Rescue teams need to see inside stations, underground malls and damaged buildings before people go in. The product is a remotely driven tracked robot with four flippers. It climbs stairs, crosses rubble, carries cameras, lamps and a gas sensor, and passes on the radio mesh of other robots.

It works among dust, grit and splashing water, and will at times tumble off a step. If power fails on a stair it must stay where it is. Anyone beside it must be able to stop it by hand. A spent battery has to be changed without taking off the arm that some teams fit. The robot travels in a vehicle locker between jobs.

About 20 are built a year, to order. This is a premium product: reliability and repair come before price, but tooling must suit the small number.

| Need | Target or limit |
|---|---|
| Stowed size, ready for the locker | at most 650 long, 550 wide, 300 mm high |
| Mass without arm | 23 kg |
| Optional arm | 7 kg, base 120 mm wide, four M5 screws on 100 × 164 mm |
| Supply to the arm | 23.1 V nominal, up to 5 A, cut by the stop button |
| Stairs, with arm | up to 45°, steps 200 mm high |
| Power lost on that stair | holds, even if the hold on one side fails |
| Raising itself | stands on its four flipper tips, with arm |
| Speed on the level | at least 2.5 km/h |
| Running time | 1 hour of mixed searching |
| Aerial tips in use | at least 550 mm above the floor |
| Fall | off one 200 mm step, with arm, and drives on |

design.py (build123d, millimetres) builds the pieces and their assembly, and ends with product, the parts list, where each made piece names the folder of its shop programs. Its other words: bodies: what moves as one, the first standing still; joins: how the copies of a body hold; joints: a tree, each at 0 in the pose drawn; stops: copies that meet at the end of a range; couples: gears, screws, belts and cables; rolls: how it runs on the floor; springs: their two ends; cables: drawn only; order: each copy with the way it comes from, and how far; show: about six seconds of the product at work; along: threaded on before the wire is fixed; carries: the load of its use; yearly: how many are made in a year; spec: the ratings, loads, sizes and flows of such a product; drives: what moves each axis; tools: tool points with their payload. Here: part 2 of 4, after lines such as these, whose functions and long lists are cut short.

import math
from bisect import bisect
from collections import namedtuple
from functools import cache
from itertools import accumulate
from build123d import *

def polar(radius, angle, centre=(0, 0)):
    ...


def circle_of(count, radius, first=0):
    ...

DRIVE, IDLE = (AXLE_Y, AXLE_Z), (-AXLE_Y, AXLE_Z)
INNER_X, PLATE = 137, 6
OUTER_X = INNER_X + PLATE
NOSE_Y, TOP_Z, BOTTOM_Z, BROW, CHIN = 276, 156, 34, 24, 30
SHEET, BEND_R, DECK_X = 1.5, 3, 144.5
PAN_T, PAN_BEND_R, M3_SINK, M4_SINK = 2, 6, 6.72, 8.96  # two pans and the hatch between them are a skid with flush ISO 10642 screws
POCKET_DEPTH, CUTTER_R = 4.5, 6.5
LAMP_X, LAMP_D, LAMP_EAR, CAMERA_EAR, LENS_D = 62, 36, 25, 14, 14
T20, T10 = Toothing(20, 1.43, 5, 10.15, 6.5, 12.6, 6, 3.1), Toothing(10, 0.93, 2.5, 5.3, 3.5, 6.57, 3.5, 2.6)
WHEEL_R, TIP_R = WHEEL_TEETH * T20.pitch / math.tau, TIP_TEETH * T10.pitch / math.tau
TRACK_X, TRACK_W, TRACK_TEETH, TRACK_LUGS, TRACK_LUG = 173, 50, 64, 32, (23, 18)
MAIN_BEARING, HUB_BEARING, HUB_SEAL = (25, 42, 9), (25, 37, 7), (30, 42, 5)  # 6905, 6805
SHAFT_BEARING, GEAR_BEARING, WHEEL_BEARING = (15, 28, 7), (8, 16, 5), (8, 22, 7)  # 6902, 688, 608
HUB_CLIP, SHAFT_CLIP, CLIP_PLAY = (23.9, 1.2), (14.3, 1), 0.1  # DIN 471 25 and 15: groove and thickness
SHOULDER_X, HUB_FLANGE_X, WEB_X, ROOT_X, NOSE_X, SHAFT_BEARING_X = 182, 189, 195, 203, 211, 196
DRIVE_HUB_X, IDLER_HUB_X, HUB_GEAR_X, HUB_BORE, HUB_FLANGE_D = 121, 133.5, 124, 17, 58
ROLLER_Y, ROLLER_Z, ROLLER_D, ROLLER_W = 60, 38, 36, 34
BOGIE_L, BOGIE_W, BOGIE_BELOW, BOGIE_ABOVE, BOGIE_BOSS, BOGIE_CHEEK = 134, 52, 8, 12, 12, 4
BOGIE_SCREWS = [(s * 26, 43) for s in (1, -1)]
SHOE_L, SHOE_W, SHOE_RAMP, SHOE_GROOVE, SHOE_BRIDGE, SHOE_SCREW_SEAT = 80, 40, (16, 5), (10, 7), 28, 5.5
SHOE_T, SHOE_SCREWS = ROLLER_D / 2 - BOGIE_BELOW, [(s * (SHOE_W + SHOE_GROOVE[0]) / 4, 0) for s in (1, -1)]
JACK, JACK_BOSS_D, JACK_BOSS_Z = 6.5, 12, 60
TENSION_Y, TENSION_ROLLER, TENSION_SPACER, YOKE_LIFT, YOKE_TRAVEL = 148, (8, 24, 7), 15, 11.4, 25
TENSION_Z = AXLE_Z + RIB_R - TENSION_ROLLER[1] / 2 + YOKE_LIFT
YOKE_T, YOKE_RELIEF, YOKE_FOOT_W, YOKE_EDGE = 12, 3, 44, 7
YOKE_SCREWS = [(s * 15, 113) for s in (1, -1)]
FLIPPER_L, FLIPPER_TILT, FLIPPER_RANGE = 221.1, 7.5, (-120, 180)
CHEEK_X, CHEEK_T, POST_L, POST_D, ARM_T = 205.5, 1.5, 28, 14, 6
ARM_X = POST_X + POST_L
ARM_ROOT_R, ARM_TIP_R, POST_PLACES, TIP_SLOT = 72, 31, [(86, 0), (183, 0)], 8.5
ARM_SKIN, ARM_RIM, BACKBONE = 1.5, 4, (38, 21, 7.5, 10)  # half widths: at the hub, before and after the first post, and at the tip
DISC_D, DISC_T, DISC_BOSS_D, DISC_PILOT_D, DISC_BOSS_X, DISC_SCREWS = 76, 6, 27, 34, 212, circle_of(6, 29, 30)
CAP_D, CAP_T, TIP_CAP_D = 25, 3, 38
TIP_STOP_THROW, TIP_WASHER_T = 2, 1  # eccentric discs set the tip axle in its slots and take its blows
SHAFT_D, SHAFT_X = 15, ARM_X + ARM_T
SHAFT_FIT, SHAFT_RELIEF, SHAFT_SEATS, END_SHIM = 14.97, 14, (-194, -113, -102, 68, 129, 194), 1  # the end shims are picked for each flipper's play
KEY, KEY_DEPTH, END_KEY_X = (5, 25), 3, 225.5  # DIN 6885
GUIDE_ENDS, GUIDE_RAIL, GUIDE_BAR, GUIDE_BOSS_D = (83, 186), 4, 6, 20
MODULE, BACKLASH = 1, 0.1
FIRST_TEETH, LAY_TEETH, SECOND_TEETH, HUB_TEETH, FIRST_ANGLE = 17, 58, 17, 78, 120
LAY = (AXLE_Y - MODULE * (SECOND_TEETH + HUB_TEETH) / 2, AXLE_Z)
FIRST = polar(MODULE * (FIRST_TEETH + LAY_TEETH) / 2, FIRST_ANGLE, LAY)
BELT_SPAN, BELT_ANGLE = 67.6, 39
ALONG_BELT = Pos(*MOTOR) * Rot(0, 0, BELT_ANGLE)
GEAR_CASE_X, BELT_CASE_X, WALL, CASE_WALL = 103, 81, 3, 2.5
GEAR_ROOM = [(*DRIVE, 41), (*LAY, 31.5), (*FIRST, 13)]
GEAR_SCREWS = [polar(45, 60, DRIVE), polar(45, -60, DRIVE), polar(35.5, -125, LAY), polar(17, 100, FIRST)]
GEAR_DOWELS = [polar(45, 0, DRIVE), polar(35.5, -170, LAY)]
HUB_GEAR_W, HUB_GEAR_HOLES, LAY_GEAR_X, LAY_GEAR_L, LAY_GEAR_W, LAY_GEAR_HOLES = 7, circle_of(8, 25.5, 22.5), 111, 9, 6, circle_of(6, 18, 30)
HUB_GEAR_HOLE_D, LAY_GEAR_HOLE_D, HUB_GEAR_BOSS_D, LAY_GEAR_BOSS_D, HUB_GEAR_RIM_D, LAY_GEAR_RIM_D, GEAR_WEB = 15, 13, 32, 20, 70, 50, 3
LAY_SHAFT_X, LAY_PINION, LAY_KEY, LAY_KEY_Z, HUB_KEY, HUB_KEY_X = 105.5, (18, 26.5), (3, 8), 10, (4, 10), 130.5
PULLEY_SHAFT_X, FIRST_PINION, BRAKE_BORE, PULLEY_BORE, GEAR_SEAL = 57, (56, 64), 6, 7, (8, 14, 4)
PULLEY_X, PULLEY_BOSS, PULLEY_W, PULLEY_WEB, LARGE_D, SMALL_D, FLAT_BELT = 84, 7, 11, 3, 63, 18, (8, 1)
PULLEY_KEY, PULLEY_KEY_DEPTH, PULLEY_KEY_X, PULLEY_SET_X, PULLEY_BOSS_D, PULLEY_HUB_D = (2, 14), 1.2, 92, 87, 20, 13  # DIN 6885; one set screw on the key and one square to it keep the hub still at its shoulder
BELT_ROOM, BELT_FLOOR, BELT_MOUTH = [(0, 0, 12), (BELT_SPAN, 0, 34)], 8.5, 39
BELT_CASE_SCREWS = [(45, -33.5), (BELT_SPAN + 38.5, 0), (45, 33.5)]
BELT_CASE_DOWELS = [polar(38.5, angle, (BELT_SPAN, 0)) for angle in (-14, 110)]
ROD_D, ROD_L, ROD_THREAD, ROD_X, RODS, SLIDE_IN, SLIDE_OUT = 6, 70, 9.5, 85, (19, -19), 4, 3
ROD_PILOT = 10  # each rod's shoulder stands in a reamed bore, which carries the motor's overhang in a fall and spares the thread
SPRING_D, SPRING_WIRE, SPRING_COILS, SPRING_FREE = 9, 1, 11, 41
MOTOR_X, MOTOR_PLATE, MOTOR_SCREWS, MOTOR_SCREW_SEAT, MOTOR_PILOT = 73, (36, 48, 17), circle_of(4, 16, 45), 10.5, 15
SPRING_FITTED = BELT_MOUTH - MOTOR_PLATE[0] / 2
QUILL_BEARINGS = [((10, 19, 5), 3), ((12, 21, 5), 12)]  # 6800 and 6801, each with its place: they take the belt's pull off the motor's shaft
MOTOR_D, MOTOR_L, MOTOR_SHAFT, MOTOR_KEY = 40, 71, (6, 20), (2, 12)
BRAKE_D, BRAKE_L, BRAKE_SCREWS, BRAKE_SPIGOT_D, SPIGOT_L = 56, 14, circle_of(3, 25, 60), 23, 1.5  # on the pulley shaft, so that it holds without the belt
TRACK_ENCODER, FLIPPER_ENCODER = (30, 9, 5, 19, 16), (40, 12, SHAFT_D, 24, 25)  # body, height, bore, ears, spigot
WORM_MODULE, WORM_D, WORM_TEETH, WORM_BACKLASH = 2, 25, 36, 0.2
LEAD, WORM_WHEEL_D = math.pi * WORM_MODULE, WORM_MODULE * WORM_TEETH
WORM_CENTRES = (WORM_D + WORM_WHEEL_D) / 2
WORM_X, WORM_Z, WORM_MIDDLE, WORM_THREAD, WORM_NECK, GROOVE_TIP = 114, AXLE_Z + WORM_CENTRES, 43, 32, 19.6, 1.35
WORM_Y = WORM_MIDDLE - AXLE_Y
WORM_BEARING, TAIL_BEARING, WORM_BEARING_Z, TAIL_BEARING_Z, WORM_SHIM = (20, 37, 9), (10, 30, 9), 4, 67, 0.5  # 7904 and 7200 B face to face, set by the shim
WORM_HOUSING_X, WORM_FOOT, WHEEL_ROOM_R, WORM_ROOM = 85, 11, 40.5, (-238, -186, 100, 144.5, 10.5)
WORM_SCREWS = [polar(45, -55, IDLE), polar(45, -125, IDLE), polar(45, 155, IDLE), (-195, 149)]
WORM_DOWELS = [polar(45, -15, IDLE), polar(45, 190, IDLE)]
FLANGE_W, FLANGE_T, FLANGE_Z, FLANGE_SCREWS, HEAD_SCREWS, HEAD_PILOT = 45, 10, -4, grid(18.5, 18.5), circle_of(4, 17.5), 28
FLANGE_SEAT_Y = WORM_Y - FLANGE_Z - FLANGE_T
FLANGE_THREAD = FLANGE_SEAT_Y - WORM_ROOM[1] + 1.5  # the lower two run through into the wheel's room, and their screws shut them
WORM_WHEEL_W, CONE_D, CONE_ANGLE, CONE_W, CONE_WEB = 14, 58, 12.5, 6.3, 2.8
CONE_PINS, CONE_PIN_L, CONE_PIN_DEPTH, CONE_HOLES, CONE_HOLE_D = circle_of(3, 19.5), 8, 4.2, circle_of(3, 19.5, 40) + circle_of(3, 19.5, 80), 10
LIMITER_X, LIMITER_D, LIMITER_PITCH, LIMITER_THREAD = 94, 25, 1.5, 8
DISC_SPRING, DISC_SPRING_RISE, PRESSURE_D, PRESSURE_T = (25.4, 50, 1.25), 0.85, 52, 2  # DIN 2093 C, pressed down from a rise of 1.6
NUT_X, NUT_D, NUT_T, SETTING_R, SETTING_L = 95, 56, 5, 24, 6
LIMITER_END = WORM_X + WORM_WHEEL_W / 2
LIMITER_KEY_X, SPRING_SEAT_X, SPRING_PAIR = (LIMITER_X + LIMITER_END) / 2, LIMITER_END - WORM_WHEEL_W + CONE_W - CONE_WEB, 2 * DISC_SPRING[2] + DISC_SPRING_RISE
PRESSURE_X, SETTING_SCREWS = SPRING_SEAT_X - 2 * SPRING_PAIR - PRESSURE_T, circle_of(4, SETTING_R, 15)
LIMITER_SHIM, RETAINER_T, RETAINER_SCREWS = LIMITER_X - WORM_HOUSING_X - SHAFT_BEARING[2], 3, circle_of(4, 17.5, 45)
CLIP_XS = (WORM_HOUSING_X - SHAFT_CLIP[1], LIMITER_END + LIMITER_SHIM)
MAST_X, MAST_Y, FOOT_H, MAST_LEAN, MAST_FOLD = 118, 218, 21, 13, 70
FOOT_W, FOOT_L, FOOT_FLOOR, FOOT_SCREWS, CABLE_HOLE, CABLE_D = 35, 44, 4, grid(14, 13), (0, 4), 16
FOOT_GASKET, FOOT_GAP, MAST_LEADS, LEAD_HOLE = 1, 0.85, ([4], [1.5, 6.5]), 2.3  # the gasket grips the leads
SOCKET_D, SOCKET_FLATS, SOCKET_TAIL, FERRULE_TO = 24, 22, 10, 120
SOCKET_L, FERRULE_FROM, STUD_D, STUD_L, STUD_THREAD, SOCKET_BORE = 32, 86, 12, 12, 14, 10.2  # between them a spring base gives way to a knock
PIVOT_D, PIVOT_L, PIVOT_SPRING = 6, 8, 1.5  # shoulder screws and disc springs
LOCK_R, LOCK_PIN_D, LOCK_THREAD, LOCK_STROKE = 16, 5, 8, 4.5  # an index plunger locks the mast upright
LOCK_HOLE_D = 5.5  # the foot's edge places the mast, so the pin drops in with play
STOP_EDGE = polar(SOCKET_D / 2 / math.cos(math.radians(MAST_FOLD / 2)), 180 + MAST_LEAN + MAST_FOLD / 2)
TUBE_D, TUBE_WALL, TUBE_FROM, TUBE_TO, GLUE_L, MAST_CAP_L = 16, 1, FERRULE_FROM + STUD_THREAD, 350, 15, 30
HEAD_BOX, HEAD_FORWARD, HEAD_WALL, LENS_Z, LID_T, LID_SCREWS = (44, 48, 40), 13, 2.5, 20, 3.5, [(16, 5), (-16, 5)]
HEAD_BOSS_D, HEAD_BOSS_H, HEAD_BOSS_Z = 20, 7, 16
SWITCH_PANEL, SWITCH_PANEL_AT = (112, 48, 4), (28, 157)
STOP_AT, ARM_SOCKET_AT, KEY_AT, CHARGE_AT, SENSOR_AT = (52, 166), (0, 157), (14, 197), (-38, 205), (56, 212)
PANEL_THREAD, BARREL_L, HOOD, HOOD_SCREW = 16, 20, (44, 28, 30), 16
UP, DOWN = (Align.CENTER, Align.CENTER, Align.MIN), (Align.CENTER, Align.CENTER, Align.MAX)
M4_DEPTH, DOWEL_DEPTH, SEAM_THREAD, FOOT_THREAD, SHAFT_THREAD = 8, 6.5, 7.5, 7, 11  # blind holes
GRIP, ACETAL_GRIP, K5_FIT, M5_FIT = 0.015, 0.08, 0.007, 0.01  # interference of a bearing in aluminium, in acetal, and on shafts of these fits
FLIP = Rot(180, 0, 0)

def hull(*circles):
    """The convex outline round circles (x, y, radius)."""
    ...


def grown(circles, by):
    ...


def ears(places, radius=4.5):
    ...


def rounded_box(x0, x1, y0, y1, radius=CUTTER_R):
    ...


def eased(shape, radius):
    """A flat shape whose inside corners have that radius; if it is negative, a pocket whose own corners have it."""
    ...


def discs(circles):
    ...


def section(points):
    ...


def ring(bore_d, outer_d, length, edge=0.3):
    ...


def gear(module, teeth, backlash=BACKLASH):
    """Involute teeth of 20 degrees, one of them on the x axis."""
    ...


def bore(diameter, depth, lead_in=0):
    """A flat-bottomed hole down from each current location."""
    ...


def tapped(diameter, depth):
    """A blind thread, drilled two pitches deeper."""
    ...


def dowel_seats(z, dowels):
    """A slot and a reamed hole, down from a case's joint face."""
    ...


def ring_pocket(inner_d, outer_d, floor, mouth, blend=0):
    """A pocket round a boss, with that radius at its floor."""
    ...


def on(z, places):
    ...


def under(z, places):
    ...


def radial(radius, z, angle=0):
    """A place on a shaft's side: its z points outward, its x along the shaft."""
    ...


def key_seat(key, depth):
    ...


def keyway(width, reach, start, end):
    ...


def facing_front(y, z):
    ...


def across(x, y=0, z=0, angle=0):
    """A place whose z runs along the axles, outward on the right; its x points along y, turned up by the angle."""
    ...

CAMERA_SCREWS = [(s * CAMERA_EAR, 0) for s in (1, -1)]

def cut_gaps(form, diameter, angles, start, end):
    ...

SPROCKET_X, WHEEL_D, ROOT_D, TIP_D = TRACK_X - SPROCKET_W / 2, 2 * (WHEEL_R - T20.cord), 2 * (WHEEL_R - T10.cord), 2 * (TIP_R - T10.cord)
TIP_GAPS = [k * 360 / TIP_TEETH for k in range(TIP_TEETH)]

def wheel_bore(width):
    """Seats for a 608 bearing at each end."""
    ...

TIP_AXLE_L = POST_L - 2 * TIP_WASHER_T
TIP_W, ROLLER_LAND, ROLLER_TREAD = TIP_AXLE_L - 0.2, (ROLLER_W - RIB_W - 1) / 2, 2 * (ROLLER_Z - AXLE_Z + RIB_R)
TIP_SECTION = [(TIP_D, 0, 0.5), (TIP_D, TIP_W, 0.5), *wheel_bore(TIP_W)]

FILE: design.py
ROLLER_SECTION = [(ROLLER_D, 0, 1), (ROLLER_D, ROLLER_LAND), (ROLLER_TREAD, ROLLER_LAND), (ROLLER_TREAD, ROLLER_W - ROLLER_LAND), (ROLLER_D, ROLLER_W - ROLLER_LAND), (ROLLER_D, ROLLER_W, 1), *wheel_bore(ROLLER_W)]


@cache
def make_tip_wheel():
    with BuildPart() as wheel:
        revolve(section(TIP_SECTION), Axis.Z)
        cut_gaps(T10, TIP_D, TIP_GAPS, 0, TIP_W)
    return wheel.part


@cache
def make_road_wheel():
    with BuildPart() as wheel:
        revolve(section(ROLLER_SECTION), Axis.Z)
    return wheel.part


def bogie_outline():
    """An H in plan: the cheek on the side plate, a web, and the outer cheek."""
    end, web, boss, outer = BOGIE_L / 2, 9, ROLLER_Y - 10, BOGIE_W - BOGIE_CHEEK
    side = [(0, end), (BOGIE_BOSS, end), (BOGIE_BOSS, boss), (PLATE, boss), (PLATE, web), (outer, web), (outer, end), (BOGIE_W, end)]
    with BuildSketch() as outline:
        Polygon(*[(x, -y) for x, y in side], *side[::-1], align=None)
        fillet([v for v in outline.vertices() if abs(v.Y) < web + 1 or abs(v.X - PLATE) < 0.1], 4.5)
    return outline.face()


PAN_REBATE = (DECK_X - OUTER_X + 0.5, BOTTOM_Z - ROLLER_Z - 0.5)  # width, and height of its ceiling
SHOE_HOLES = [(TRACK_X - OUTER_X + x, y) for x, y in SHOE_SCREWS]


@cache
def make_bogie():
    with BuildPart() as bogie:
        extrude(Pos(0, 0, -BOGIE_BELOW) * bogie_outline(), BOGIE_BELOW + BOGIE_ABOVE, dir=(0, 0, 1))
        with on(BOGIE_ABOVE, [(JACK, 0)]):
            Cylinder(JACK_BOSS_D / 2, JACK_BOSS_Z - ROLLER_Z - BOGIE_ABOVE, align=UP)
        with on(PAN_REBATE[1], [(0, 0)]):
            Box(2 * PAN_REBATE[0], BOGIE_L, BOGIE_BELOW, align=DOWN, mode=Mode.SUBTRACT)
        with Locations([across(BOGIE_W, s * ROLLER_Y) for s in (1, -1)]):
            bore(8, BOGIE_CHEEK)
            Hole(6 / 2)
        with Locations([across(BOGIE_W, y, z - ROLLER_Z) for y, z in BOGIE_SCREWS]):
            bore(9.5, BOGIE_CHEEK)
            Hole(5.5 / 2)
        with on(BOGIE_ABOVE, [(JACK, 0)]):
            Hole(6 / 2)
        with under(-BOGIE_BELOW, SHOE_HOLES):
            tapped(4, M4_DEPTH)
    return bogie.part


def shoe_profile():
    """A sole with a ramp at each end; y = 0 is the sole."""
    end, (run, rise) = SHOE_L / 2, SHOE_RAMP
    with BuildSketch() as profile:
        Polygon((run - end, 0), (end - run, 0), (end, rise), (end, SHOE_T), (-end, SHOE_T), (-end, rise), align=None)
        fillet(profile.vertices().group_by(Axis.Y)[0], 30)
        fillet(profile.vertices().filter_by(lambda v: abs(v.Y - rise) < 0.1), 3)
    return profile.face()


SHOE_SLOTS = [[(0, s * (SHOE_BRIDGE + SHOE_GROOVE[0]) / 2), (0, s * (SHOE_L + SHOE_GROOVE[0]) / 2)] for s in (1, -1)]


@cache
def make_track_shoe():  # two runners, joined only under the bogie's web
    with BuildPart() as shoe:
        extrude(Plane.YZ * shoe_profile(), SHOE_W / 2, both=True)
        Box(SHOE_GROOVE[0], SHOE_L, SHOE_GROOVE[1], align=UP, mode=Mode.SUBTRACT)
        extrude([hull(*ears(slot, SHOE_GROOVE[0] / 2)) for slot in SHOE_SLOTS], SHOE_T, mode=Mode.SUBTRACT)
        with under(0, SHOE_SCREWS):
            CounterBoreHole(4.5 / 2, 9 / 2, SHOE_T - SHOE_SCREW_SEAT)
    return shoe.part


TENSION_AXLES = [(s * TENSION_Y, TENSION_Z) for s in (1, -1)]
YOKE_SLOTS = [ears([(y, z + YOKE_LIFT), (y, z + YOKE_LIFT - YOKE_TRAVEL)], 2.75) for y, z in YOKE_SCREWS]
YOKE_FOOT_Z, YOKE_PAD_W = YOKE_SLOTS[0][1][1] - YOKE_EDGE, YOKE_FOOT_W + 2 * CUTTER_R + 1


def yoke_outline():
    """A bar from roller to roller, on a foot for the jack screw."""
    with BuildSketch() as outline:
        add(hull(*ears(TENSION_AXLES, YOKE_EDGE)))
        add(rounded_box(-YOKE_FOOT_W / 2, YOKE_FOOT_W / 2, YOKE_FOOT_Z, TENSION_Z, 4))
        fillet([v for v in outline.vertices() if abs(v.X) < YOKE_FOOT_W and v.Y > YOKE_FOOT_Z + 5], CUTTER_R)
    return outline.face()


@cache
def make_tension_yoke():  # its arms stand clear of the screw heads on the side plate
    with BuildPart() as yoke:
        extrude(yoke_outline(), YOKE_T, dir=(0, 0, 1))
        with on(0, [(s * (YOKE_PAD_W / 2 + TENSION_Y / 2), TENSION_Z) for s in (1, -1)]):
            Box(TENSION_Y, 4 * YOKE_EDGE, YOKE_RELIEF, align=UP, mode=Mode.SUBTRACT)
        extrude([hull(*slot) for slot in YOKE_SLOTS], YOKE_T, mode=Mode.SUBTRACT)
        with on(YOKE_T, TENSION_AXLES):
            Hole(TENSION_ROLLER[0] / 2)
    return yoke.part


# Flippers

SHAFT_KEYS = (END_KEY_X, -END_KEY_X, LIMITER_KEY_X)
SHAFT_END = SHAFT_X - END_SHIM
SHAFT_WAISTS = [[(SHAFT_FIT, start), (SHAFT_RELIEF, start + 2), (SHAFT_RELIEF, end - 2), (SHAFT_FIT, end)] for start, end in zip(SHAFT_SEATS[::2], SHAFT_SEATS[1::2])]
SHAFT_GROOVES = [(CLIP_XS[0] - CLIP_PLAY, CLIP_XS[0] + SHAFT_CLIP[1]), (CLIP_XS[1], CLIP_XS[1] + SHAFT_CLIP[1] + CLIP_PLAY)]
SHAFT_STEPS = SHAFT_WAISTS + [[(SHAFT_FIT, start), (SHAFT_CLIP[0], start), (SHAFT_CLIP[0], end), (SHAFT_FIT, end)] for start, end in SHAFT_GROOVES]
SHAFT_SECTION = [(0, -SHAFT_END), (SHAFT_FIT, -SHAFT_END, 0.5), *sum(sorted(SHAFT_STEPS), []), (SHAFT_FIT, SHAFT_END, 0.5), (0, SHAFT_END)]


@cache
def make_cross_shaft():
    with BuildPart() as shaft:
        revolve(Rot(0, 0, 90) * section(SHAFT_SECTION), Axis.Z)
        with Locations([radial(SHAFT_D / 2, z) for z in SHAFT_KEYS]):
            add(key_seat(KEY, KEY_DEPTH), mode=Mode.SUBTRACT)
        with Locations(Pos(0, 0, SHAFT_END), FLIP * Pos(0, 0, SHAFT_END)):
            tapped(6, SHAFT_THREAD)
    return shaft.part


END_PLAY = 0.2  # between each sleeve and its bearing, which takes a knock on that flipper's side
SLEEVE_X, DISC_Z, KEY_REACH = SHAFT_BEARING_X + SHAFT_BEARING[2] + END_PLAY, ARM_X + ARM_T - DISC_BOSS_X, SHAFT_D / 2 + 2.3
SLEEVE_SECTION = ring(SHAFT_D, 18, DISC_BOSS_X - SLEEVE_X)
DISC_SECTION = [(SHAFT_D, 0, 0.5), (DISC_BOSS_D, 0, 0.5), (DISC_BOSS_D, DISC_Z - ARM_T - 3), (DISC_PILOT_D - 0.05, DISC_Z - ARM_T), (DISC_PILOT_D - 0.05, DISC_Z), (DISC_D, DISC_Z),
                (DISC_D, DISC_Z + DISC_T, 2), (CAP_D, DISC_Z + DISC_T, 0.3), (CAP_D, DISC_Z), (SHAFT_D, DISC_Z)]
CAP_SECTION = ring(6.6, CAP_D - 0.4, CAP_T)
POST_THREAD = 12
POST_SECTION, TIP_AXLE_SECTION = ([(4, 0), (d, 0, 0.3), (d, length, 0.3), (4, length), (4, length - POST_THREAD), (3.3, length - POST_THREAD), (3.3, POST_THREAD), (4, POST_THREAD)]
                                  for d, length in ((POST_D, POST_L), (WHEEL_BEARING[0], TIP_AXLE_L)))
TIP_CAP_SECTION = [(4.5, 0), (TIP_CAP_D, 0), (TIP_CAP_D, CAP_T, 1.2), (9, CAP_T), (4.5, CAP_T - 2.25)]


@cache
def make_seal_sleeve():
    with BuildPart() as sleeve:
        revolve(section(SLEEVE_SECTION), Axis.Z)
    return sleeve.part


@cache
def make_flipper_hub():
    with BuildPart() as hub:
        revolve(section(DISC_SECTION), Axis.Z)
        add(keyway(KEY[0], KEY_REACH, 0, DISC_Z + DISC_T), mode=Mode.SUBTRACT)
        with on(0, DISC_SCREWS):
            Hole(4 / 2)
    return hub.part


@cache
def make_hub_cap():
    with BuildPart() as cap:
        revolve(section(CAP_SECTION), Axis.Z)
    return cap.part


@cache
def make_flipper_post():  # stout, so that the cheek takes its share of the belt's pull
    with BuildPart() as post:
        revolve(section(POST_SECTION), Axis.Z)
    return post.part


@cache
def make_tip_axle():
    with BuildPart() as axle:
        revolve(section(TIP_AXLE_SECTION), Axis.Z)
    return axle.part


STOP_REACH = FLIPPER_L - POST_PLACES[1][0]
STOP_ANGLE = math.degrees(math.acos((STOP_REACH ** 2 + TIP_STOP_THROW ** 2 - TIP_CAP_D ** 2) / (2 * STOP_REACH * TIP_STOP_THROW)))


@cache
def make_tip_stop():  # turned with a pin about the post's screw, its rim bears on the tip cap
    with BuildPart() as stop:
        with BuildSketch():
            with Locations((TIP_STOP_THROW, 0)):
                Circle(TIP_CAP_D / 2)
            with Locations((0, 0), (TIP_CAP_D / 2 - 4, 0)):
                Circle(4.2 / 2, mode=Mode.SUBTRACT)
        extrude(amount=CHEEK_T)
    return stop.part


@cache
def make_tip_cap():
    with BuildPart() as cap:
        revolve(section(TIP_CAP_SECTION), Axis.Z)
    return cap.part


ARM_ENDS = [(0, 0, ARM_ROOT_R), (FLIPPER_L, 0, ARM_TIP_R)]


def arm_outline():
    with BuildSketch() as outline:
        add(hull(*ARM_ENDS))
        with Locations(POST_PLACES):
            Circle(4.5 / 2, mode=Mode.SUBTRACT)
        with Locations((FLIPPER_L, 0)):
            SlotOverall(TIP_SLOT, 4.5, mode=Mode.SUBTRACT)
    return outline.face()


def arm_pocket():
    hub, before, after, tip = BACKBONE
    backbone = eased([hull((0, 0, hub), (*POST_PLACES[0], before)), hull((*POST_PLACES[0], after), (FLIPPER_L, 0, tip))], CUTTER_R)
    return (hull(*grown(ARM_ENDS, -ARM_RIM)) - backbone).face()


@cache
def make_flipper_plate():
    with BuildPart() as plate:
        extrude(arm_outline(), ARM_T, dir=(0, 0, 1))
        extrude(arm_pocket(), ARM_T - ARM_SKIN, dir=(0, 0, 1), mode=Mode.SUBTRACT)
        Hole(DISC_PILOT_D / 2)
        with on(0, DISC_SCREWS):
            Hole(4.5 / 2)
    return plate.part


@cache
def make_flipper_cheek():
    with BuildPart() as cheek:
        with BuildSketch() as outline:
            add(arm_outline())
            Circle(ARM_ROOT_R + 1, mode=Mode.SUBTRACT)
            fillet(outline.vertices().group_by(Axis.X)[0], 2)
        extrude(amount=CHEEK_T)
    return cheek.part


GUIDE_T, GUIDE_BOSSES = POST_L - 0.2, ears(POST_PLACES, GUIDE_BOSS_D / 2)


def between_runs(start, end, inset, radius):
    """A trapezium that lies just inside the belt's teeth."""
    lean = math.acos((WHEEL_R - TIP_R) / FLIPPER_L)
    reach = WHEEL_R - T10.cord - T10.height - 0.3 - inset - radius
    return hull(*[(u, s * (reach - u * math.cos(lean)) / math.sin(lean), radius) for u in (start + radius, end - radius) for s in (1, -1)])


def guide_outline():
    return eased([between_runs(*GUIDE_ENDS, 0, 5), *discs(GUIDE_BOSSES)], CUTTER_R)


def guide_windows():
    start, end = GUIDE_ENDS
    spans = ((start + GUIDE_BAR, (start + end - GUIDE_BAR) / 2), ((start + end + GUIDE_BAR) / 2, end - GUIDE_BAR))
    return [eased(between_runs(*span, GUIDE_RAIL, 1) - discs(GUIDE_BOSSES), -CUTTER_R) for span in spans]


@cache
def make_belt_guide():
    with BuildPart() as guide:
        extrude(guide_outline(), GUIDE_T, dir=(0, 0, 1))
        extrude(guide_windows(), GUIDE_T, dir=(0, 0, 1), mode=Mode.SUBTRACT)
        with on(0, POST_PLACES):
            Hole((POST_D + 0.2) / 2)
    return guide.part


# Track drive

def blank(teeth):
    return MODULE * (teeth + 2)


HUB_GEAR_L = INNER_X - HUB_GEAR_X
HUB_GEAR_SECTION = [(HUB_BEARING[0], 0, 0.3), (blank(HUB_TEETH), 0), (blank(HUB_TEETH), HUB_GEAR_W), (HUB_GEAR_BOSS_D, HUB_GEAR_W), (HUB_GEAR_BOSS_D, HUB_GEAR_L, 0.3), (HUB_BEARING[0], HUB_GEAR_L, 0.5)]
LAY_GEAR_BACK = LAY_GEAR_L - LAY_GEAR_W
LAY_GEAR_SECTION = [(12, 0, 0.3), (LAY_GEAR_BOSS_D, 0, 0.5), (LAY_GEAR_BOSS_D, LAY_GEAR_BACK), (blank(LAY_TEETH), LAY_GEAR_BACK), (blank(LAY_TEETH), LAY_GEAR_L), (12, LAY_GEAR_L, 0.5)]
JOURNAL, GEAR_SEAT, PULLEY_SEAT = GEAR_BEARING[0] + K5_FIT, 12.03, PULLEY_BORE - 0.02  # ground after hardening
LAY_SHOULDER, PULLEY_SHOULDER, BRAKE_SEAT = LAY_GEAR_X + LAY_GEAR_L - LAY_SHAFT_X, PULLEY_X + PULLEY_BOSS + PULLEY_W - PULLEY_SHAFT_X, BRAKE_BORE - 0.03
LAY_SHAFT_SECTION = [(0, 0), (JOURNAL, 0, 0.5), (JOURNAL, 5), (10, 5), (10, 5.5), (GEAR_SEAT, 5.5, 0.3), (GEAR_SEAT, LAY_SHOULDER), (14.4, LAY_SHOULDER), (14.4, LAY_PINION[0]), (blank(SECOND_TEETH), LAY_PINION[0]),
                     (blank(SECOND_TEETH), LAY_PINION[1]), (10, LAY_PINION[1], 0.8), (10, 30.5), (JOURNAL, 30.5), (JOURNAL, 35, 0.5), (0, 35)]
FLAT_FROM, FLAT_TO = BELT_CASE_X - BRAKE_L - PULLEY_SHAFT_X, BELT_CASE_X + 1 - PULLEY_SHAFT_X
PULLEY_SHAFT_SECTION = [(0, 0), (TRACK_ENCODER[2], 0, 0.5), (TRACK_ENCODER[2], FLAT_FROM), (BRAKE_SEAT, FLAT_FROM + 0.5), (BRAKE_SEAT, FLAT_TO + 0.5), (PULLEY_SEAT, FLAT_TO + 1.5), (PULLEY_SEAT, PULLEY_SHOULDER),
                        (GEAR_SEAL[0], PULLEY_SHOULDER, 0.2), (GEAR_SEAL[0], 50), (JOURNAL, 50.5), (JOURNAL, 55.5), (10, 55.5), (10, FIRST_PINION[0]), (blank(FIRST_TEETH), FIRST_PINION[0]),
                        (blank(FIRST_TEETH), FIRST_PINION[1]), (10, FIRST_PINION[1], 0.8), (10, 79), (JOURNAL, 79), (JOURNAL, 83.5, 0.5), (0, 83.5)]
LAY_KEY_SEAT, LAY_KEY_DEPTH, FLAT_R = radial(6, LAY_KEY_Z), 1.8, 2.55
PULLEY_KEY_FLOOR, PULLEY_KEY_REACH = PULLEY_BORE / 2 - PULLEY_KEY_DEPTH, PULLEY_BORE / 2 + 1
HUB_GEAR_REACH, LAY_GEAR_REACH = HUB_BEARING[0] / 2 + 1.8, 6 + 1.4


def cut_teeth(teeth, start, end):
    extrude(Pos(0, 0, start) * (Face(Wire.make_circle(blank(teeth))) - gear(MODULE, teeth)), end - start, dir=(0, 0, 1), mode=Mode.SUBTRACT)


@cache
def make_hub_gear():
    with BuildPart() as wheel:
        revolve(section(HUB_GEAR_SECTION), Axis.Z)
        ring_pocket(HUB_GEAR_BOSS_D, HUB_GEAR_RIM_D, GEAR_WEB, HUB_GEAR_W)
        add(keyway(HUB_KEY[0], HUB_GEAR_REACH, 0, HUB_GEAR_L), mode=Mode.SUBTRACT)
        with on(0, HUB_GEAR_HOLES):
            Hole(HUB_GEAR_HOLE_D / 2)
        cut_teeth(HUB_TEETH, 0, HUB_GEAR_W)
    return wheel.part


@cache
def make_lay_gear():
    with BuildPart() as wheel:
        revolve(section(LAY_GEAR_SECTION), Axis.Z)
        ring_pocket(LAY_GEAR_BOSS_D, LAY_GEAR_RIM_D, LAY_GEAR_L - GEAR_WEB, LAY_GEAR_BACK)
        add(keyway(LAY_KEY[0], LAY_GEAR_REACH, 0, LAY_GEAR_L), mode=Mode.SUBTRACT)
        with on(0, LAY_GEAR_HOLES):
            Hole(LAY_GEAR_HOLE_D / 2)
        cut_teeth(LAY_TEETH, LAY_GEAR_BACK, LAY_GEAR_L)
    return wheel.part


@cache
def make_lay_shaft():
    with BuildPart() as shaft:
        revolve(section(LAY_SHAFT_SECTION), Axis.Z)
        add(LAY_KEY_SEAT * Pos(0, 0, 0.1) * key_seat(LAY_KEY, LAY_KEY_DEPTH + 0.1), mode=Mode.SUBTRACT)
        cut_teeth(SECOND_TEETH, *LAY_PINION)
    return shaft.part


@cache
def make_pulley_shaft():
    with BuildPart() as shaft:
        revolve(section(PULLEY_SHAFT_SECTION), Axis.Z)
        with Locations(radial(FLAT_R, (FLAT_FROM + FLAT_TO) / 2)):
            Box(FLAT_TO - FLAT_FROM, BRAKE_BORE, 1, align=UP, mode=Mode.SUBTRACT)
        with Locations(radial(PULLEY_BORE / 2, PULLEY_KEY_X - PULLEY_SHAFT_X)):
            add(key_seat(PULLEY_KEY, PULLEY_KEY_DEPTH), mode=Mode.SUBTRACT)
        cut_teeth(FIRST_TEETH, *FIRST_PINION)
    return shaft.part


PULLEY_L, WEB_Z, SET_TIPS = PULLEY_BOSS + PULLEY_W, PULLEY_BOSS + PULLEY_WEB, [(PULLEY_KEY_FLOOR + PULLEY_KEY[0], 0), (PULLEY_SEAT / 2, 90)]
LARGE_SET_SEATS = [radial(PULLEY_BOSS_D / 2, PULLEY_SET_X - PULLEY_X, angle) for _, angle in SET_TIPS]


def crown(diameter, start):
    return [(diameter - 0.5, start), (diameter, start + 3.5), (diameter, start + PULLEY_W - 3.5), (diameter - 0.5, start + PULLEY_W)]


LARGE_PULLEY_SECTION, LARGE_RIM_D = [(PULLEY_BORE, 0), (PULLEY_BOSS_D, 0, 0.5), (PULLEY_BOSS_D, PULLEY_BOSS), *crown(LARGE_D, PULLEY_BOSS), (PULLEY_BORE, PULLEY_L)], LARGE_D - 5
(REAR_QUILL, REAR_QUILL_Z), (FRONT_QUILL, FRONT_QUILL_Z) = QUILL_BEARINGS
QUILL_SEATS, CROWN_Z, NOSE_L, MOTOR_KEY_REACH = (REAR_QUILL[0] + M5_FIT, FRONT_QUILL[0] + M5_FIT), PULLEY_X + PULLEY_BOSS - MOTOR_X, 5, MOTOR_SHAFT[0] / 2 + 1
QUILL_STEP, QUILL_END = REAR_QUILL_Z + REAR_QUILL[2], CROWN_Z + PULLEY_W + NOSE_L
MOTOR_PULLEY_SECTION = [(MOTOR_SHAFT[0], REAR_QUILL_Z, 0.3), (QUILL_SEATS[0], REAR_QUILL_Z, 0.3), (QUILL_SEATS[0], QUILL_STEP), (QUILL_SEATS[1], QUILL_STEP, 0.3), (QUILL_SEATS[1], MOTOR_PLATE[2]),
                        (14.5, MOTOR_PLATE[2]), (14.5, CROWN_Z), *crown(SMALL_D, CROWN_Z), (11, QUILL_END), (MOTOR_SHAFT[0], QUILL_END)]


@cache
def make_large_pulley():  # keyed, with its hub under the whole belt
    with BuildPart() as pulley:
        revolve(section(LARGE_PULLEY_SECTION), Axis.Z)
        ring_pocket(PULLEY_HUB_D, LARGE_RIM_D, WEB_Z, PULLEY_L)
        add(keyway(PULLEY_KEY[0], PULLEY_KEY_REACH, 0, PULLEY_L), mode=Mode.SUBTRACT)
        with Locations(LARGE_SET_SEATS):
            bore(3, PULLEY_BOSS_D / 2)
    return pulley.part


@cache
def make_motor_pulley():  # a quill that the motor's shaft plugs into; its nose leads the belt on
    with BuildPart() as pulley:
        revolve(section(MOTOR_PULLEY_SECTION), Axis.Z)
        add(keyway(MOTOR_KEY[0], MOTOR_KEY_REACH, 0, QUILL_END), mode=Mode.SUBTRACT)
    return pulley.part


def on_plate(circles):
    """Circles laid out along the flat belt, as they lie on the side plate."""
    return [(*tuple((ALONG_BELT * Pos(u, v)).position)[:2], r) for u, v, r in circles]


GEAR_CASE_H, BELT_CASE_H = INNER_X - GEAR_CASE_X, GEAR_CASE_X - BELT_CASE_X
CASE_BLEND, BELT_WALL = 8.5, grown(BELT_ROOM[1:], CASE_WALL) + ears(BELT_CASE_SCREWS + BELT_CASE_DOWELS)
BELT_CASE_HOLES, BELT_CASE_PINS = ([c[:2] for c in on_plate(ears(places))] for places in (BELT_CASE_SCREWS, BELT_CASE_DOWELS))
LIP, SEAT_BOSS_D, GEAR_WELL = 1, SHAFT_BEARING[1] + 2 * WALL, [(*DRIVE, 39.5), (*LAY, 27)]
LAY_SEAT_Z, FIRST_SEAT_Z = LAY_SHAFT_X - GEAR_CASE_X, GEAR_SEAL[2] + 0.5
GEAR_LEDGE, GEAR_PAD_H = FIRST_SEAT_Z + GEAR_BEARING[2], LAY_SEAT_Z + GEAR_BEARING[2]
# Centre, then the diameter, mouth and floor of a bearing's seat, and the diameter and floor of what lies under it
GEAR_SEATS = [(DRIVE, SHAFT_BEARING[1] - GRIP, LIP + SHAFT_BEARING[2], LIP, SHAFT_BEARING[1] - 3, -1), (LAY, GEAR_BEARING[1], GEAR_PAD_H, LAY_SEAT_Z, GEAR_BEARING[1] - 3, LAY_SEAT_Z - 0.5),
              (FIRST, GEAR_BEARING[1], GEAR_LEDGE, FIRST_SEAT_Z, GEAR_SEAL[1], -1)]


def gear_wall(*lobes):
    return eased([hull(*grown(GEAR_ROOM, CASE_WALL)), *discs(ears(GEAR_SCREWS + GEAR_DOWELS)), *lobes], CASE_BLEND)


def gear_pads():
    """The wall, with a rib out to each of the belt case's outer screws and its dowel."""
    return gear_wall(*[hull(*ears([screw, pin, FIRST])) for screw, pin in zip(BELT_CASE_HOLES[1:], BELT_CASE_PINS)])


def gear_floor():
    return gear_wall(hull(*on_plate(BELT_WALL)))


def gear_well():
    """The deepest part of the room, less a tongue with the lay shaft's seat and the belt case's inner screw."""
    (x, y), screw = LAY, BELT_CASE_HOLES[0]
    return eased(hull(*GEAR_WELL) - hull((x, y, GEAR_BEARING[1] / 2 + WALL), (2 * screw[0] - x, 2 * screw[1] - y, 5)), -5.5)


@cache
def make_gear_case():  # shut against the belt by a lip seal and a blind seat
    with BuildPart() as case:
        for outline, height in ((gear_floor(), WALL), (gear_pads(), GEAR_PAD_H), (gear_wall(), GEAR_CASE_H)):
            extrude(outline, height, dir=(0, 0, 1))
        for outline, floor in ((hull(*GEAR_ROOM), GEAR_LEDGE), (hull(*GEAR_WELL), GEAR_PAD_H), (gear_well(), WALL)):
            extrude(Pos(0, 0, floor) * outline, GEAR_CASE_H, dir=(0, 0, 1), mode=Mode.SUBTRACT)
        with on(0, [DRIVE]):
            Cylinder(SEAT_BOSS_D / 2, LIP + SHAFT_BEARING[2], align=UP)
        for centre, seat, mouth, floor, way_d, way_floor in GEAR_SEATS:
            with on(mouth, [centre]):
                bore(seat, mouth - floor, 0.5)
                bore(way_d, mouth - way_floor)
        with on(GEAR_CASE_H, GEAR_SCREWS):
            tapped(4, M4_DEPTH)
        dowel_seats(GEAR_CASE_H, GEAR_DOWELS)
        with under(0, BELT_CASE_HOLES + BELT_CASE_PINS):
            bore(4, GEAR_PAD_H)
    return case.part

def belt_case_outline():
    """Cut off square toward the motor, but for a tongue that stops the motor plate."""
    stop = MOTOR_PLATE[0] / 2 + SLIDE_IN
    with BuildSketch() as outline:
        add(hull(*BELT_WALL, *ears([(BELT_MOUTH - 4, v) for _, v in BELT_CASE_SCREWS[::2]], 4.6)))
        with Locations((BELT_MOUTH, 0)):
            Rectangle(BELT_MOUTH, 2 * LARGE_D, align=(Align.MAX, Align.CENTER), mode=Mode.SUBTRACT)
        with Locations((stop, 0)):
            Rectangle(BELT_MOUTH, 12, align=(Align.MIN, Align.CENTER))
        fillet([v for v in outline.vertices() if abs(v.X - BELT_MOUTH) < 0.1 and abs(v.Y) < 7], CUTTER_R)
    return outline.face()


def along_rods(u, z):
    """The place of each rod at that distance along the belt; z points away from the large pulley."""
    return [Plane((u, v, z), (0, 1, 0), (-1, 0, 0)).location for v in RODS]


ROD_SEATS, ROD_SEAT_DEPTH = along_rods(BELT_MOUTH, ROD_X - BELT_CASE_X), ROD_PILOT + 14  # tapped through into the windows
KEY_WAY, KEY_WAY_D = Plane((BELT_SPAN, LARGE_D, PULLEY_SET_X - BELT_CASE_X), (1, 0, 0), (0, 1, 0)).location, 2.5  # for the key of the pulley's set screw
BRAKE_HOLES, TRACK_ENCODER_SCREWS = [(BELT_SPAN + u, v) for u, v in BRAKE_SCREWS], [(0, s * TRACK_ENCODER[3]) for s in (1, -1)]
BELT_WINDOW_D, BELT_WINDOWS = 16, [polar(23, angle, (BELT_SPAN, 0)) for angle in (-90, 0, 90)]


@cache
def make_belt_case():  # dowelled, and bored for the brake's spigot; open toward the motor, where the belt is put on and watched
    with BuildPart() as case:
        extrude(belt_case_outline(), BELT_CASE_H, dir=(0, 0, 1))
        extrude(Pos(0, 0, BELT_FLOOR) * hull(*BELT_ROOM), BELT_CASE_H, mode=Mode.SUBTRACT)
        for diameter, places in ((BRAKE_SPIGOT_D, [(BELT_SPAN, 0)]), (BELT_WINDOW_D, BELT_WINDOWS), (4.5, BELT_CASE_SCREWS), (3, BRAKE_HOLES)):
            with on(0, places):
                Hole(diameter / 2)
        dowel_seats(BELT_CASE_H, BELT_CASE_DOWELS)
        with Locations(KEY_WAY):
            bore(KEY_WAY_D, LARGE_D)
        with Locations(ROD_SEATS):
            bore(ROD_D, ROD_PILOT, 0.3)
            tapped(5, ROD_SEAT_DEPTH)
    return case.part


ROD_WAYS = list(zip((ROD_D, ROD_D + 0.2), along_rods(-MOTOR_PLATE[0] / 2, ROD_X - MOTOR_X)))  # one rod guides, the other keeps the plate from turning
QUILL_BORES = [(FRONT_QUILL[1] + 0.02, FRONT_QUILL_Z), (REAR_QUILL[1] + 0.02, REAR_QUILL_Z - 0.3)]  # the outer rings are bonded


@cache
def make_motor_plate():
    with BuildPart() as plate:
        with BuildSketch():
            RectangleRounded(*MOTOR_PLATE[:2], 1)
        extrude(amount=MOTOR_PLATE[2])
        Hole(MOTOR_PILOT / 2)
        for diameter, floor in QUILL_BORES:
            with on(MOTOR_PLATE[2], [(0, 0)]):
                bore(diameter, MOTOR_PLATE[2] - floor, 0.3)
        with on(MOTOR_PLATE[2], MOTOR_SCREWS):
            CounterBoreHole(3.4 / 2, 6 / 2, MOTOR_PLATE[2] - MOTOR_SCREW_SEAT)
        for diameter, place in ROD_WAYS:
            with Locations(place):
                Hole(diameter / 2)
    return plate.part


@cache
def make_tension_spring():
    return bush(SPRING_D - 2 * SPRING_WIRE, SPRING_D, SPRING_FITTED)


# Flipper drive

WORM_TIP_D, WORM_ROOT_D = WORM_D + 2 * WORM_MODULE, WORM_D - 2.5 * WORM_MODULE
THREAD_FROM, THREAD_TO, WORM_BORE = WORM_MIDDLE - WORM_THREAD / 2, WORM_MIDDLE + WORM_THREAD / 2, (12, 22, 18)
WORM_SHOULDER, WORM_L = WORM_BEARING_Z + WORM_BEARING[2], TAIL_BEARING_Z + TAIL_BEARING[2]
TAIL_JOURNAL = TAIL_BEARING[0] - 0.01  # g6: the tail bearing can't pass the wheel, so the worm slides into it by hand, and the shim's preload clamps its inner ring
WORM_SECTION = [(WORM_BORE[0], 0, 0.5), (WORM_BEARING[0] + M5_FIT, 0, 0.5), (WORM_BEARING[0] + M5_FIT, WORM_SHOULDER), (24, WORM_SHOULDER), (24, WORM_SHOULDER + 3), (WORM_NECK, WORM_SHOULDER + 3), (WORM_NECK, THREAD_FROM),
                (WORM_TIP_D, THREAD_FROM), (WORM_TIP_D, THREAD_TO, 2), (16, THREAD_TO), (16, TAIL_BEARING_Z), (TAIL_JOURNAL, TAIL_BEARING_Z), (TAIL_JOURNAL, WORM_L, 0.5),
                (0, WORM_L), (0, WORM_BORE[1] + 2), (WORM_BORE[0] - 1, WORM_BORE[1] + 2), (WORM_BORE[0] - 1, WORM_BORE[1]), WORM_BORE[:2]]


@cache
def worm():
    flank = (WORM_TIP_D + 1 - WORM_ROOT_D) / 2 * math.tan(math.radians(20)) + GROOVE_TIP / 2
    groove = section([(WORM_ROOT_D, -GROOVE_TIP / 2), (WORM_TIP_D + 1, -flank), (WORM_TIP_D + 1, flank), (WORM_ROOT_D, GROOVE_TIP / 2)])
    turn = Solid.sweep(groove, Wire([Edge.make_helix(LEAD, LEAD, WORM_D / 2)]), is_frenet=True)
    with BuildPart() as shaft:
        revolve(Rot(0, 0, 90) * section(WORM_SECTION), Axis.Z)
        for k in range(-3, 4):
            add(Pos(0, 0, WORM_MIDDLE + (k - 0.5) * LEAD) * turn, mode=Mode.SUBTRACT)
        add(keyway(4, WORM_BORE[0] / 2 + 1.8, 0, WORM_BORE[2]), mode=Mode.SUBTRACT)
    return shaft.part


def cone(depth):
    """The diameter of a friction cone, that far in from the wheel's face."""
    return CONE_D - 2 * depth * math.tan(math.radians(CONE_ANGLE))


WHEEL_RIM_D = WORM_WHEEL_D + 3 * WORM_MODULE
WORM_WHEEL_SECTION = [(CONE_D, 0), (WHEEL_RIM_D, 0), (WHEEL_RIM_D, WORM_WHEEL_W), (CONE_D, WORM_WHEEL_W), (cone(WORM_WHEEL_W / 2), WORM_WHEEL_W / 2)]


def worm_gap(offset):
    """The gap that the worm's thread rolls out of the wheel, that far from the wheel's middle plane."""
    slope, pitch_r = math.tan(math.radians(20)), WORM_WHEEL_D / 2

    def flank(side, height):
        radius = math.hypot(height, offset)
        along = LEAD * math.atan2(offset, height) / math.tau + side * (LEAD / 4 + WORM_BACKLASH / 2 + (WORM_D / 2 - radius) * slope)
        lean = -LEAD * offset / math.tau / radius ** 2 - side * slope * height / radius
        contact = (WORM_D / 2 - height) / lean
        return Vector(WORM_CENTRES - height, contact, WORM_WHEEL_W / 2 + offset).rotate(Axis.Z, math.degrees((along - contact) / pitch_r))
    tip, root = (math.sqrt((WORM_D / 2 + depth * WORM_MODULE) ** 2 - offset ** 2) for depth in (1, 1.25))
    highest = WORM_CENTRES - WHEEL_RIM_D / 2 - 0.1
    left, right = ([flank(side, tip + (highest - tip) * k / 4) for k in range(5)] for side in (1, -1))
    floor = [Vector(WORM_CENTRES - root, end.Y, end.Z) for end in (right[0], left[0])]
    return Wire([Edge.make_spline(left), Edge.make_line(left[-1], right[-1]), Edge.make_spline(right[::-1]), *Wire.make_polygon([right[0], *floor, left[0]], close=False).edges()])


@cache
def worm_wheel():  # throated, so that the teeth bear along lines
    gap = Solid.make_loft([worm_gap(k * (WORM_WHEEL_W + 0.4) / 4) for k in range(-2, 3)])
    with BuildPart() as wheel:
        revolve(section(WORM_WHEEL_SECTION), Axis.Z)
        with Locations((0, 0, WORM_WHEEL_W / 2)):
            Torus(WORM_CENTRES, WORM_D / 2 - WORM_MODULE, rotation=(0, 0, 180 / WORM_TEETH), mode=Mode.SUBTRACT)
        with PolarLocations(0, WORM_TEETH):
            add(gap, mode=Mode.SUBTRACT)
    return wheel.part


LIMITER_L, SLIDING_BORE = LIMITER_END - LIMITER_X, LIMITER_D + 0.05
LIMITER_SECTION = [(SHAFT_D, 0, 0.3), (LIMITER_D, 0, 1), (LIMITER_D, LIMITER_L - CONE_W), (cone(CONE_W), LIMITER_L - CONE_W), (CONE_D, LIMITER_L), (SHAFT_D, LIMITER_L, 0.3)]
SPRING_ROOM_D = DISC_SPRING[1] + 0.6
CONE_SECTION = [(SPRING_ROOM_D, 0, 0.3), (CONE_D, 0), (cone(CONE_W), CONE_W), (SLIDING_BORE, CONE_W), (SLIDING_BORE, CONE_W - CONE_WEB), (SPRING_ROOM_D, CONE_W - CONE_WEB)]
NUT_SECTION = ring(LIMITER_D, NUT_D, NUT_T)


@cache
def make_limiter_hub():  # the fixed cone, threaded M25 x 1.5; its pins are shut in between their blind holes and the springs
    with BuildPart() as hub:
        revolve(section(LIMITER_SECTION), Axis.Z)
        add(keyway(KEY[0], KEY_REACH, 0, LIMITER_L), mode=Mode.SUBTRACT)
        with on(LIMITER_L, CONE_HOLES):
            Hole(CONE_HOLE_D / 2)
        with under(LIMITER_L - CONE_W, CONE_PINS):
            bore(4, CONE_PIN_DEPTH)
    return hub.part


@cache
def make_limiter_cone():  # slides on the hub, whose pins turn it
    with BuildPart() as loose:
        revolve(section(CONE_SECTION), Axis.Z)
        for diameter, places in ((4.1, CONE_PINS), (CONE_HOLE_D, CONE_HOLES)):
            with on(CONE_W, places):
                Hole(diameter / 2)
    return loose.part


@cache
def make_pressure_plate():
    with BuildPart() as plate:
        Cylinder(PRESSURE_D / 2, PRESSURE_T, align=UP)
        Hole(DISC_SPRING[0] / 2)
    return plate.part


@cache
def make_limiter_nut():  # run on by hand; its set screws press the springs, and so lock it
    with BuildPart() as ring_nut:
        revolve(section(NUT_SECTION), Axis.Z)
        with on(0, SETTING_SCREWS):
            Hole(4 / 2)
    return ring_nut.part


WORM_HOUSING_H, WORM_BOSS_H = INNER_X - WORM_HOUSING_X, SHAFT_BEARING[2] + 1.5
WORM_WALL = [(*IDLE, WHEEL_ROOM_R + CASE_WALL), (WORM_Y - WORM_L + 0.5, WORM_Z + 14, 4), (FLANGE_SEAT_Y - 1, WORM_Z + 20.5, 2)]
FLANGE_SEAT = Plane((FLANGE_SEAT_Y, WORM_Z, WORM_X - WORM_HOUSING_X), (0, 1, 0), (1, 0, 0)).location
PORT, RETAINER_BORE = polar(SETTING_R, 180, IDLE), FLIPPER_ENCODER[4]
RETAINER_EARS = circle_of(2, FLIPPER_ENCODER[3], 90)
RETAINER = [(0, 0, 19.5), *ears(RETAINER_SCREWS), *ears(RETAINER_EARS, 3.5)]
RETAINER_HOLES, FLIPPER_ENCODER_SCREWS = ([(IDLE[0] + u, IDLE[1] + v) for u, v in places] for places in (RETAINER_SCREWS, RETAINER_EARS))
SEAT_STEP, TAIL_DEPTH, BEARING_DEPTH = FLANGE_W / 2 + 1, WORM_L - FLANGE_Z - FLANGE_T, WORM_SHOULDER - FLANGE_Z - FLANGE_T + WORM_SHIM


def worm_room():
    return (Pos(*IDLE) * Face(Wire.make_circle(WHEEL_ROOM_R)) + rounded_box(*WORM_ROOM)).face()


def worm_foot():
    return eased([hull(*WORM_WALL), *discs(ears(WORM_SCREWS + WORM_DOWELS))], CASE_BLEND + 2)


@cache
def make_worm_housing():
    with BuildPart() as housing:
        extrude(hull(*WORM_WALL), WORM_HOUSING_H)
        extrude(Pos(0, 0, WORM_HOUSING_H) * worm_foot(), WORM_FOOT, dir=(0, 0, -1))
        extrude(Pos(0, 0, WALL) * worm_room(), WORM_HOUSING_H, dir=(0, 0, 1), mode=Mode.SUBTRACT)
        extrude(Pos(*IDLE) * hull(*RETAINER), WORM_BOSS_H)
        with under(0, [IDLE]):
            bore(SHAFT_BEARING[1] - GRIP, SHAFT_BEARING[2], 0.3)
            bore(RETAINER_BORE, WORM_BOSS_H)
        with on(WORM_HOUSING_H, WORM_SCREWS):
            tapped(4, M4_DEPTH)
        dowel_seats(WORM_HOUSING_H, WORM_DOWELS)
        with under(0, RETAINER_HOLES + FLIPPER_ENCODER_SCREWS):
            bore(3, WORM_BOSS_H)
        with under(0, [PORT]):
            bore(4, WALL)
        with Locations(FLANGE_SEAT):
            Box(2 * SEAT_STEP, 2 * WORM_HOUSING_H, 20, align=UP, mode=Mode.SUBTRACT)
            bore(WORM_BEARING[1], BEARING_DEPTH, 0.5)
            bore(TAIL_BEARING[1] + 1, TAIL_DEPTH - TAIL_BEARING[2] - 1)
            bore(TAIL_BEARING[1] - GRIP, TAIL_DEPTH)
            bore(20, TAIL_DEPTH + 1)
            with Locations(FLANGE_SCREWS):
                tapped(3, FLANGE_THREAD)
    return housing.part


@cache
def make_bearing_retainer():  # clamps the locating bearing's outer ring, and centres the encoder
    with BuildPart() as retainer:
        extrude(hull(*RETAINER), RETAINER_T)
        Hole(RETAINER_BORE / 2)
        with on(RETAINER_T, RETAINER_SCREWS):
            CounterSinkHole(3.4 / 2, M3_SINK / 2, RETAINER_T, 90)
        with on(RETAINER_T, RETAINER_EARS):
            Hole(3.4 / 2)
    return retainer.part


FLANGE_RECESS, HEAD_SEAT = FLANGE_T + FLANGE_Z - WORM_BEARING_Z + WORM_SHIM, 3
HEAD_SLOTS = [ears([(x, y), (x / 2, y / 2)], 3.75) for x, y in HEAD_SCREWS]


@cache
def make_motor_flange():
    with BuildPart() as flange:
        with BuildSketch():
            RectangleRounded(FLANGE_W, FLANGE_W, 4)
        extrude(amount=FLANGE_T)
        with on(FLANGE_T, [(0, 0)]):
            bore(WORM_BEARING[1], FLANGE_RECESS)
            Hole(HEAD_PILOT / 2)
        extrude([Pos(0, 0, HEAD_SEAT) * hull(*slot) for slot in HEAD_SLOTS], FLANGE_T, mode=Mode.SUBTRACT)
        with on(FLANGE_T, HEAD_SCREWS):
            Hole(4.5 / 2)
        with on(FLANGE_T, FLANGE_SCREWS):
            Hole(3.4 / 2)
    return flange.part


# Masts and deck fittings

FOOT_SLOT, TAIL_CORNER, LOCK = SOCKET_FLATS + 0.05, 4.5, polar(LOCK_R, 90 + MAST_LEAN)
LOCK_SEAT = Plane((-FOOT_W / 2, *LOCK), (0, 1, 0), (-1, 0, 0)).location


def foot_outline():
    return (hull((0, 0, 11), (*LOCK, 7.5), *ears([(s * (FOOT_L / 2 - 2), -FOOT_H + 0.5) for s in (1, -1)], 2)) & Pos(0, FOOT_H) * Face(Wire.make_rect(100, 4 * FOOT_H))).face()


@cache
def make_mast_foot():
    with BuildPart() as foot:
        extrude(Plane.YZ * foot_outline(), FOOT_W / 2, both=True)
        with on(STOP_EDGE[1], [(0, 0)]):
            Box(FOOT_SLOT, 2 * FOOT_L, FOOT_L, align=UP, mode=Mode.SUBTRACT)
        with BuildSketch(Plane.XY.offset(FOOT_FLOOR - FOOT_H)):
            with Locations((0, STOP_EDGE[0] + FOOT_L / 2)):
                RectangleRounded(FOOT_SLOT, FOOT_L, TAIL_CORNER)
        extrude(amount=FOOT_H, mode=Mode.SUBTRACT)
        with Locations(across(0)):
            Hole(PIVOT_D / 2)
        with Locations(LOCK_SEAT):
            bore(LOCK_THREAD, FOOT_W / 2)
        with on(FOOT_FLOOR - FOOT_H, [CABLE_HOLE]):
            bore(CABLE_D, FOOT_FLOOR)
        with under(-FOOT_H, FOOT_SCREWS):
            tapped(3, FOOT_THREAD)
    return foot.part


def foot_gasket(leads):
    with BuildPart() as gasket:
        with BuildSketch():
            RectangleRounded(FOOT_W, FOOT_L, 1)
        extrude(amount=FOOT_GASKET)
        for diameter, places in ((3.2, FOOT_SCREWS), (LEAD_HOLE, [(0, y) for y in leads])):
            with on(0, places):
                Hole(diameter / 2)
    return gasket.part


@cache
def make_right_foot_gasket():
    return foot_gasket(MAST_LEADS[0])


@cache
def make_left_foot_gasket():
    return foot_gasket(MAST_LEADS[1])


TUBE_SEAT, SOCKET_FLATS_TO, FERRULE_L = TUBE_D + 0.1, 25, FERRULE_TO - FERRULE_FROM
SOCKET_SECTION = [(SOCKET_BORE, -SOCKET_TAIL, 1), (SOCKET_D, -SOCKET_TAIL, 0.5), (SOCKET_D, SOCKET_L, 0.2), (STUD_D, SOCKET_L), (STUD_D, SOCKET_L - STUD_THREAD), (SOCKET_BORE, SOCKET_L - STUD_THREAD)]
FERRULE_SECTION = [(STUD_D, 0), (SOCKET_D, 0, 0.2), (SOCKET_D, STUD_THREAD), (TUBE_D + 3, FERRULE_L), (TUBE_SEAT, FERRULE_L, 0.5), (TUBE_SEAT, STUD_THREAD), (STUD_D, STUD_THREAD)]
MAST_CAP_SECTION = [(TUBE_SEAT, 0, 0.5), (21, 0, 0.5), (21, MAST_CAP_L - 9), (11, MAST_CAP_L), (6, MAST_CAP_L), (6, GLUE_L), (TUBE_SEAT, GLUE_L)]


@cache
def make_mast_socket():
    with BuildPart() as socket:
        revolve(section(SOCKET_SECTION), Axis.Z)
        with on(-SOCKET_TAIL, [(s * (SOCKET_FLATS / 2 + 2), 0) for s in (1, -1)]):
            Box(4, SOCKET_D, SOCKET_TAIL + SOCKET_FLATS_TO, align=UP, mode=Mode.SUBTRACT)
        with Locations(across(0)):
            Hole(5 / 2)
        with Locations(across(0, 0, LOCK_R)):
            bore(LOCK_HOLE_D, SOCKET_D)
    return socket.part


@cache
def make_mast_ferrule():
    with BuildPart() as ferrule:
        revolve(section(FERRULE_SECTION), Axis.Z)
    return ferrule.part


@cache
def make_mast_tube():
    return bush(TUBE_D - 2 * TUBE_WALL, TUBE_D, TUBE_TO - TUBE_FROM)


@cache
def make_mast_cap():
    with BuildPart() as cap:
        revolve(section(MAST_CAP_SECTION), Axis.Z)
    return cap.part


HEAD_FRONT = -HEAD_FORWARD - HEAD_BOX[1] / 2


@cache
def make_camera_head():
    with BuildPart() as head:
        extrude(rounded_box(-HEAD_BOX[0] / 2, HEAD_BOX[0] / 2, HEAD_FRONT, HEAD_FRONT + HEAD_BOX[1], 3.5), HEAD_BOX[2])
        extrude(Pos(0, 0, HEAD_WALL) * rounded_box(HEAD_WALL - HEAD_BOX[0] / 2, HEAD_BOX[0] / 2 - HEAD_WALL, HEAD_FRONT + HEAD_WALL, HEAD_FRONT + HEAD_BOX[1] - HEAD_WALL, 1), HEAD_BOX[2], mode=Mode.SUBTRACT)
        with Locations(*[Plane((s * HEAD_BOX[0] / 2, -HEAD_FORWARD, HEAD_BOSS_Z), (0, 1, 0), (s, 0, 0)) for s in (1, -1)]):
            Cone(HEAD_BOSS_D / 2, HEAD_BOSS_D / 2 - 2, HEAD_BOSS_H, align=UP)
        Cylinder(11, GLUE_L, align=DOWN)
        with under(-GLUE_L, [(0, 0)]):
            bore(TUBE_D + 0.4, GLUE_L, 0.5)
            bore(TUBE_D - 2 * TUBE_WALL, GLUE_L + HEAD_WALL)
        with on(0, LID_SCREWS):
            Box(8, 8, HEAD_BOX[2], align=UP)
        with on(HEAD_BOX[2], LID_SCREWS):
            bore(2.3, 9)
        with Locations(facing_front(HEAD_FRONT, LENS_Z)):
            bore(LENS_D + 1, HEAD_WALL)
            with Locations(CAMERA_SCREWS):
                bore(3.4, HEAD_WALL)
    return head.part


@cache
def make_camera_lid():
    skirt, wall = 10, 2
    with BuildPart() as lid:
        with BuildSketch(Plane.XY.offset(-skirt)):
            with Locations((0, -HEAD_FORWARD)):
                RectangleRounded(HEAD_BOX[0] + 2 * wall + 0.6, HEAD_BOX[1] + 2 * wall + 0.6, 5.8)
        extrude(amount=skirt + LID_T)
        fillet(lid.edges().group_by(Axis.Z)[-1], 2)
        with BuildSketch():
            with Locations((0, -HEAD_FORWARD)):
                RectangleRounded(HEAD_BOX[0] + 0.6, HEAD_BOX[1] + 0.6, 3.8)
        extrude(amount=-skirt, mode=Mode.SUBTRACT)
        Hole(6.4 / 2)
        with on(0, LID_SCREWS):
            Hole(3.4 / 2)
    return lid.part


@cache
def make_switch_panel():
    with BuildPart() as panel:
        with BuildSketch():
            RectangleRounded(*SWITCH_PANEL[:2], 3)
            with Locations([(x - SWITCH_PANEL_AT[0], y - SWITCH_PANEL_AT[1]) for x, y in (STOP_AT, ARM_SOCKET_AT)]):
                Circle((PANEL_THREAD + 0.3) / 2, mode=Mode.SUBTRACT)
        extrude(amount=SWITCH_PANEL[2])
    return panel.part
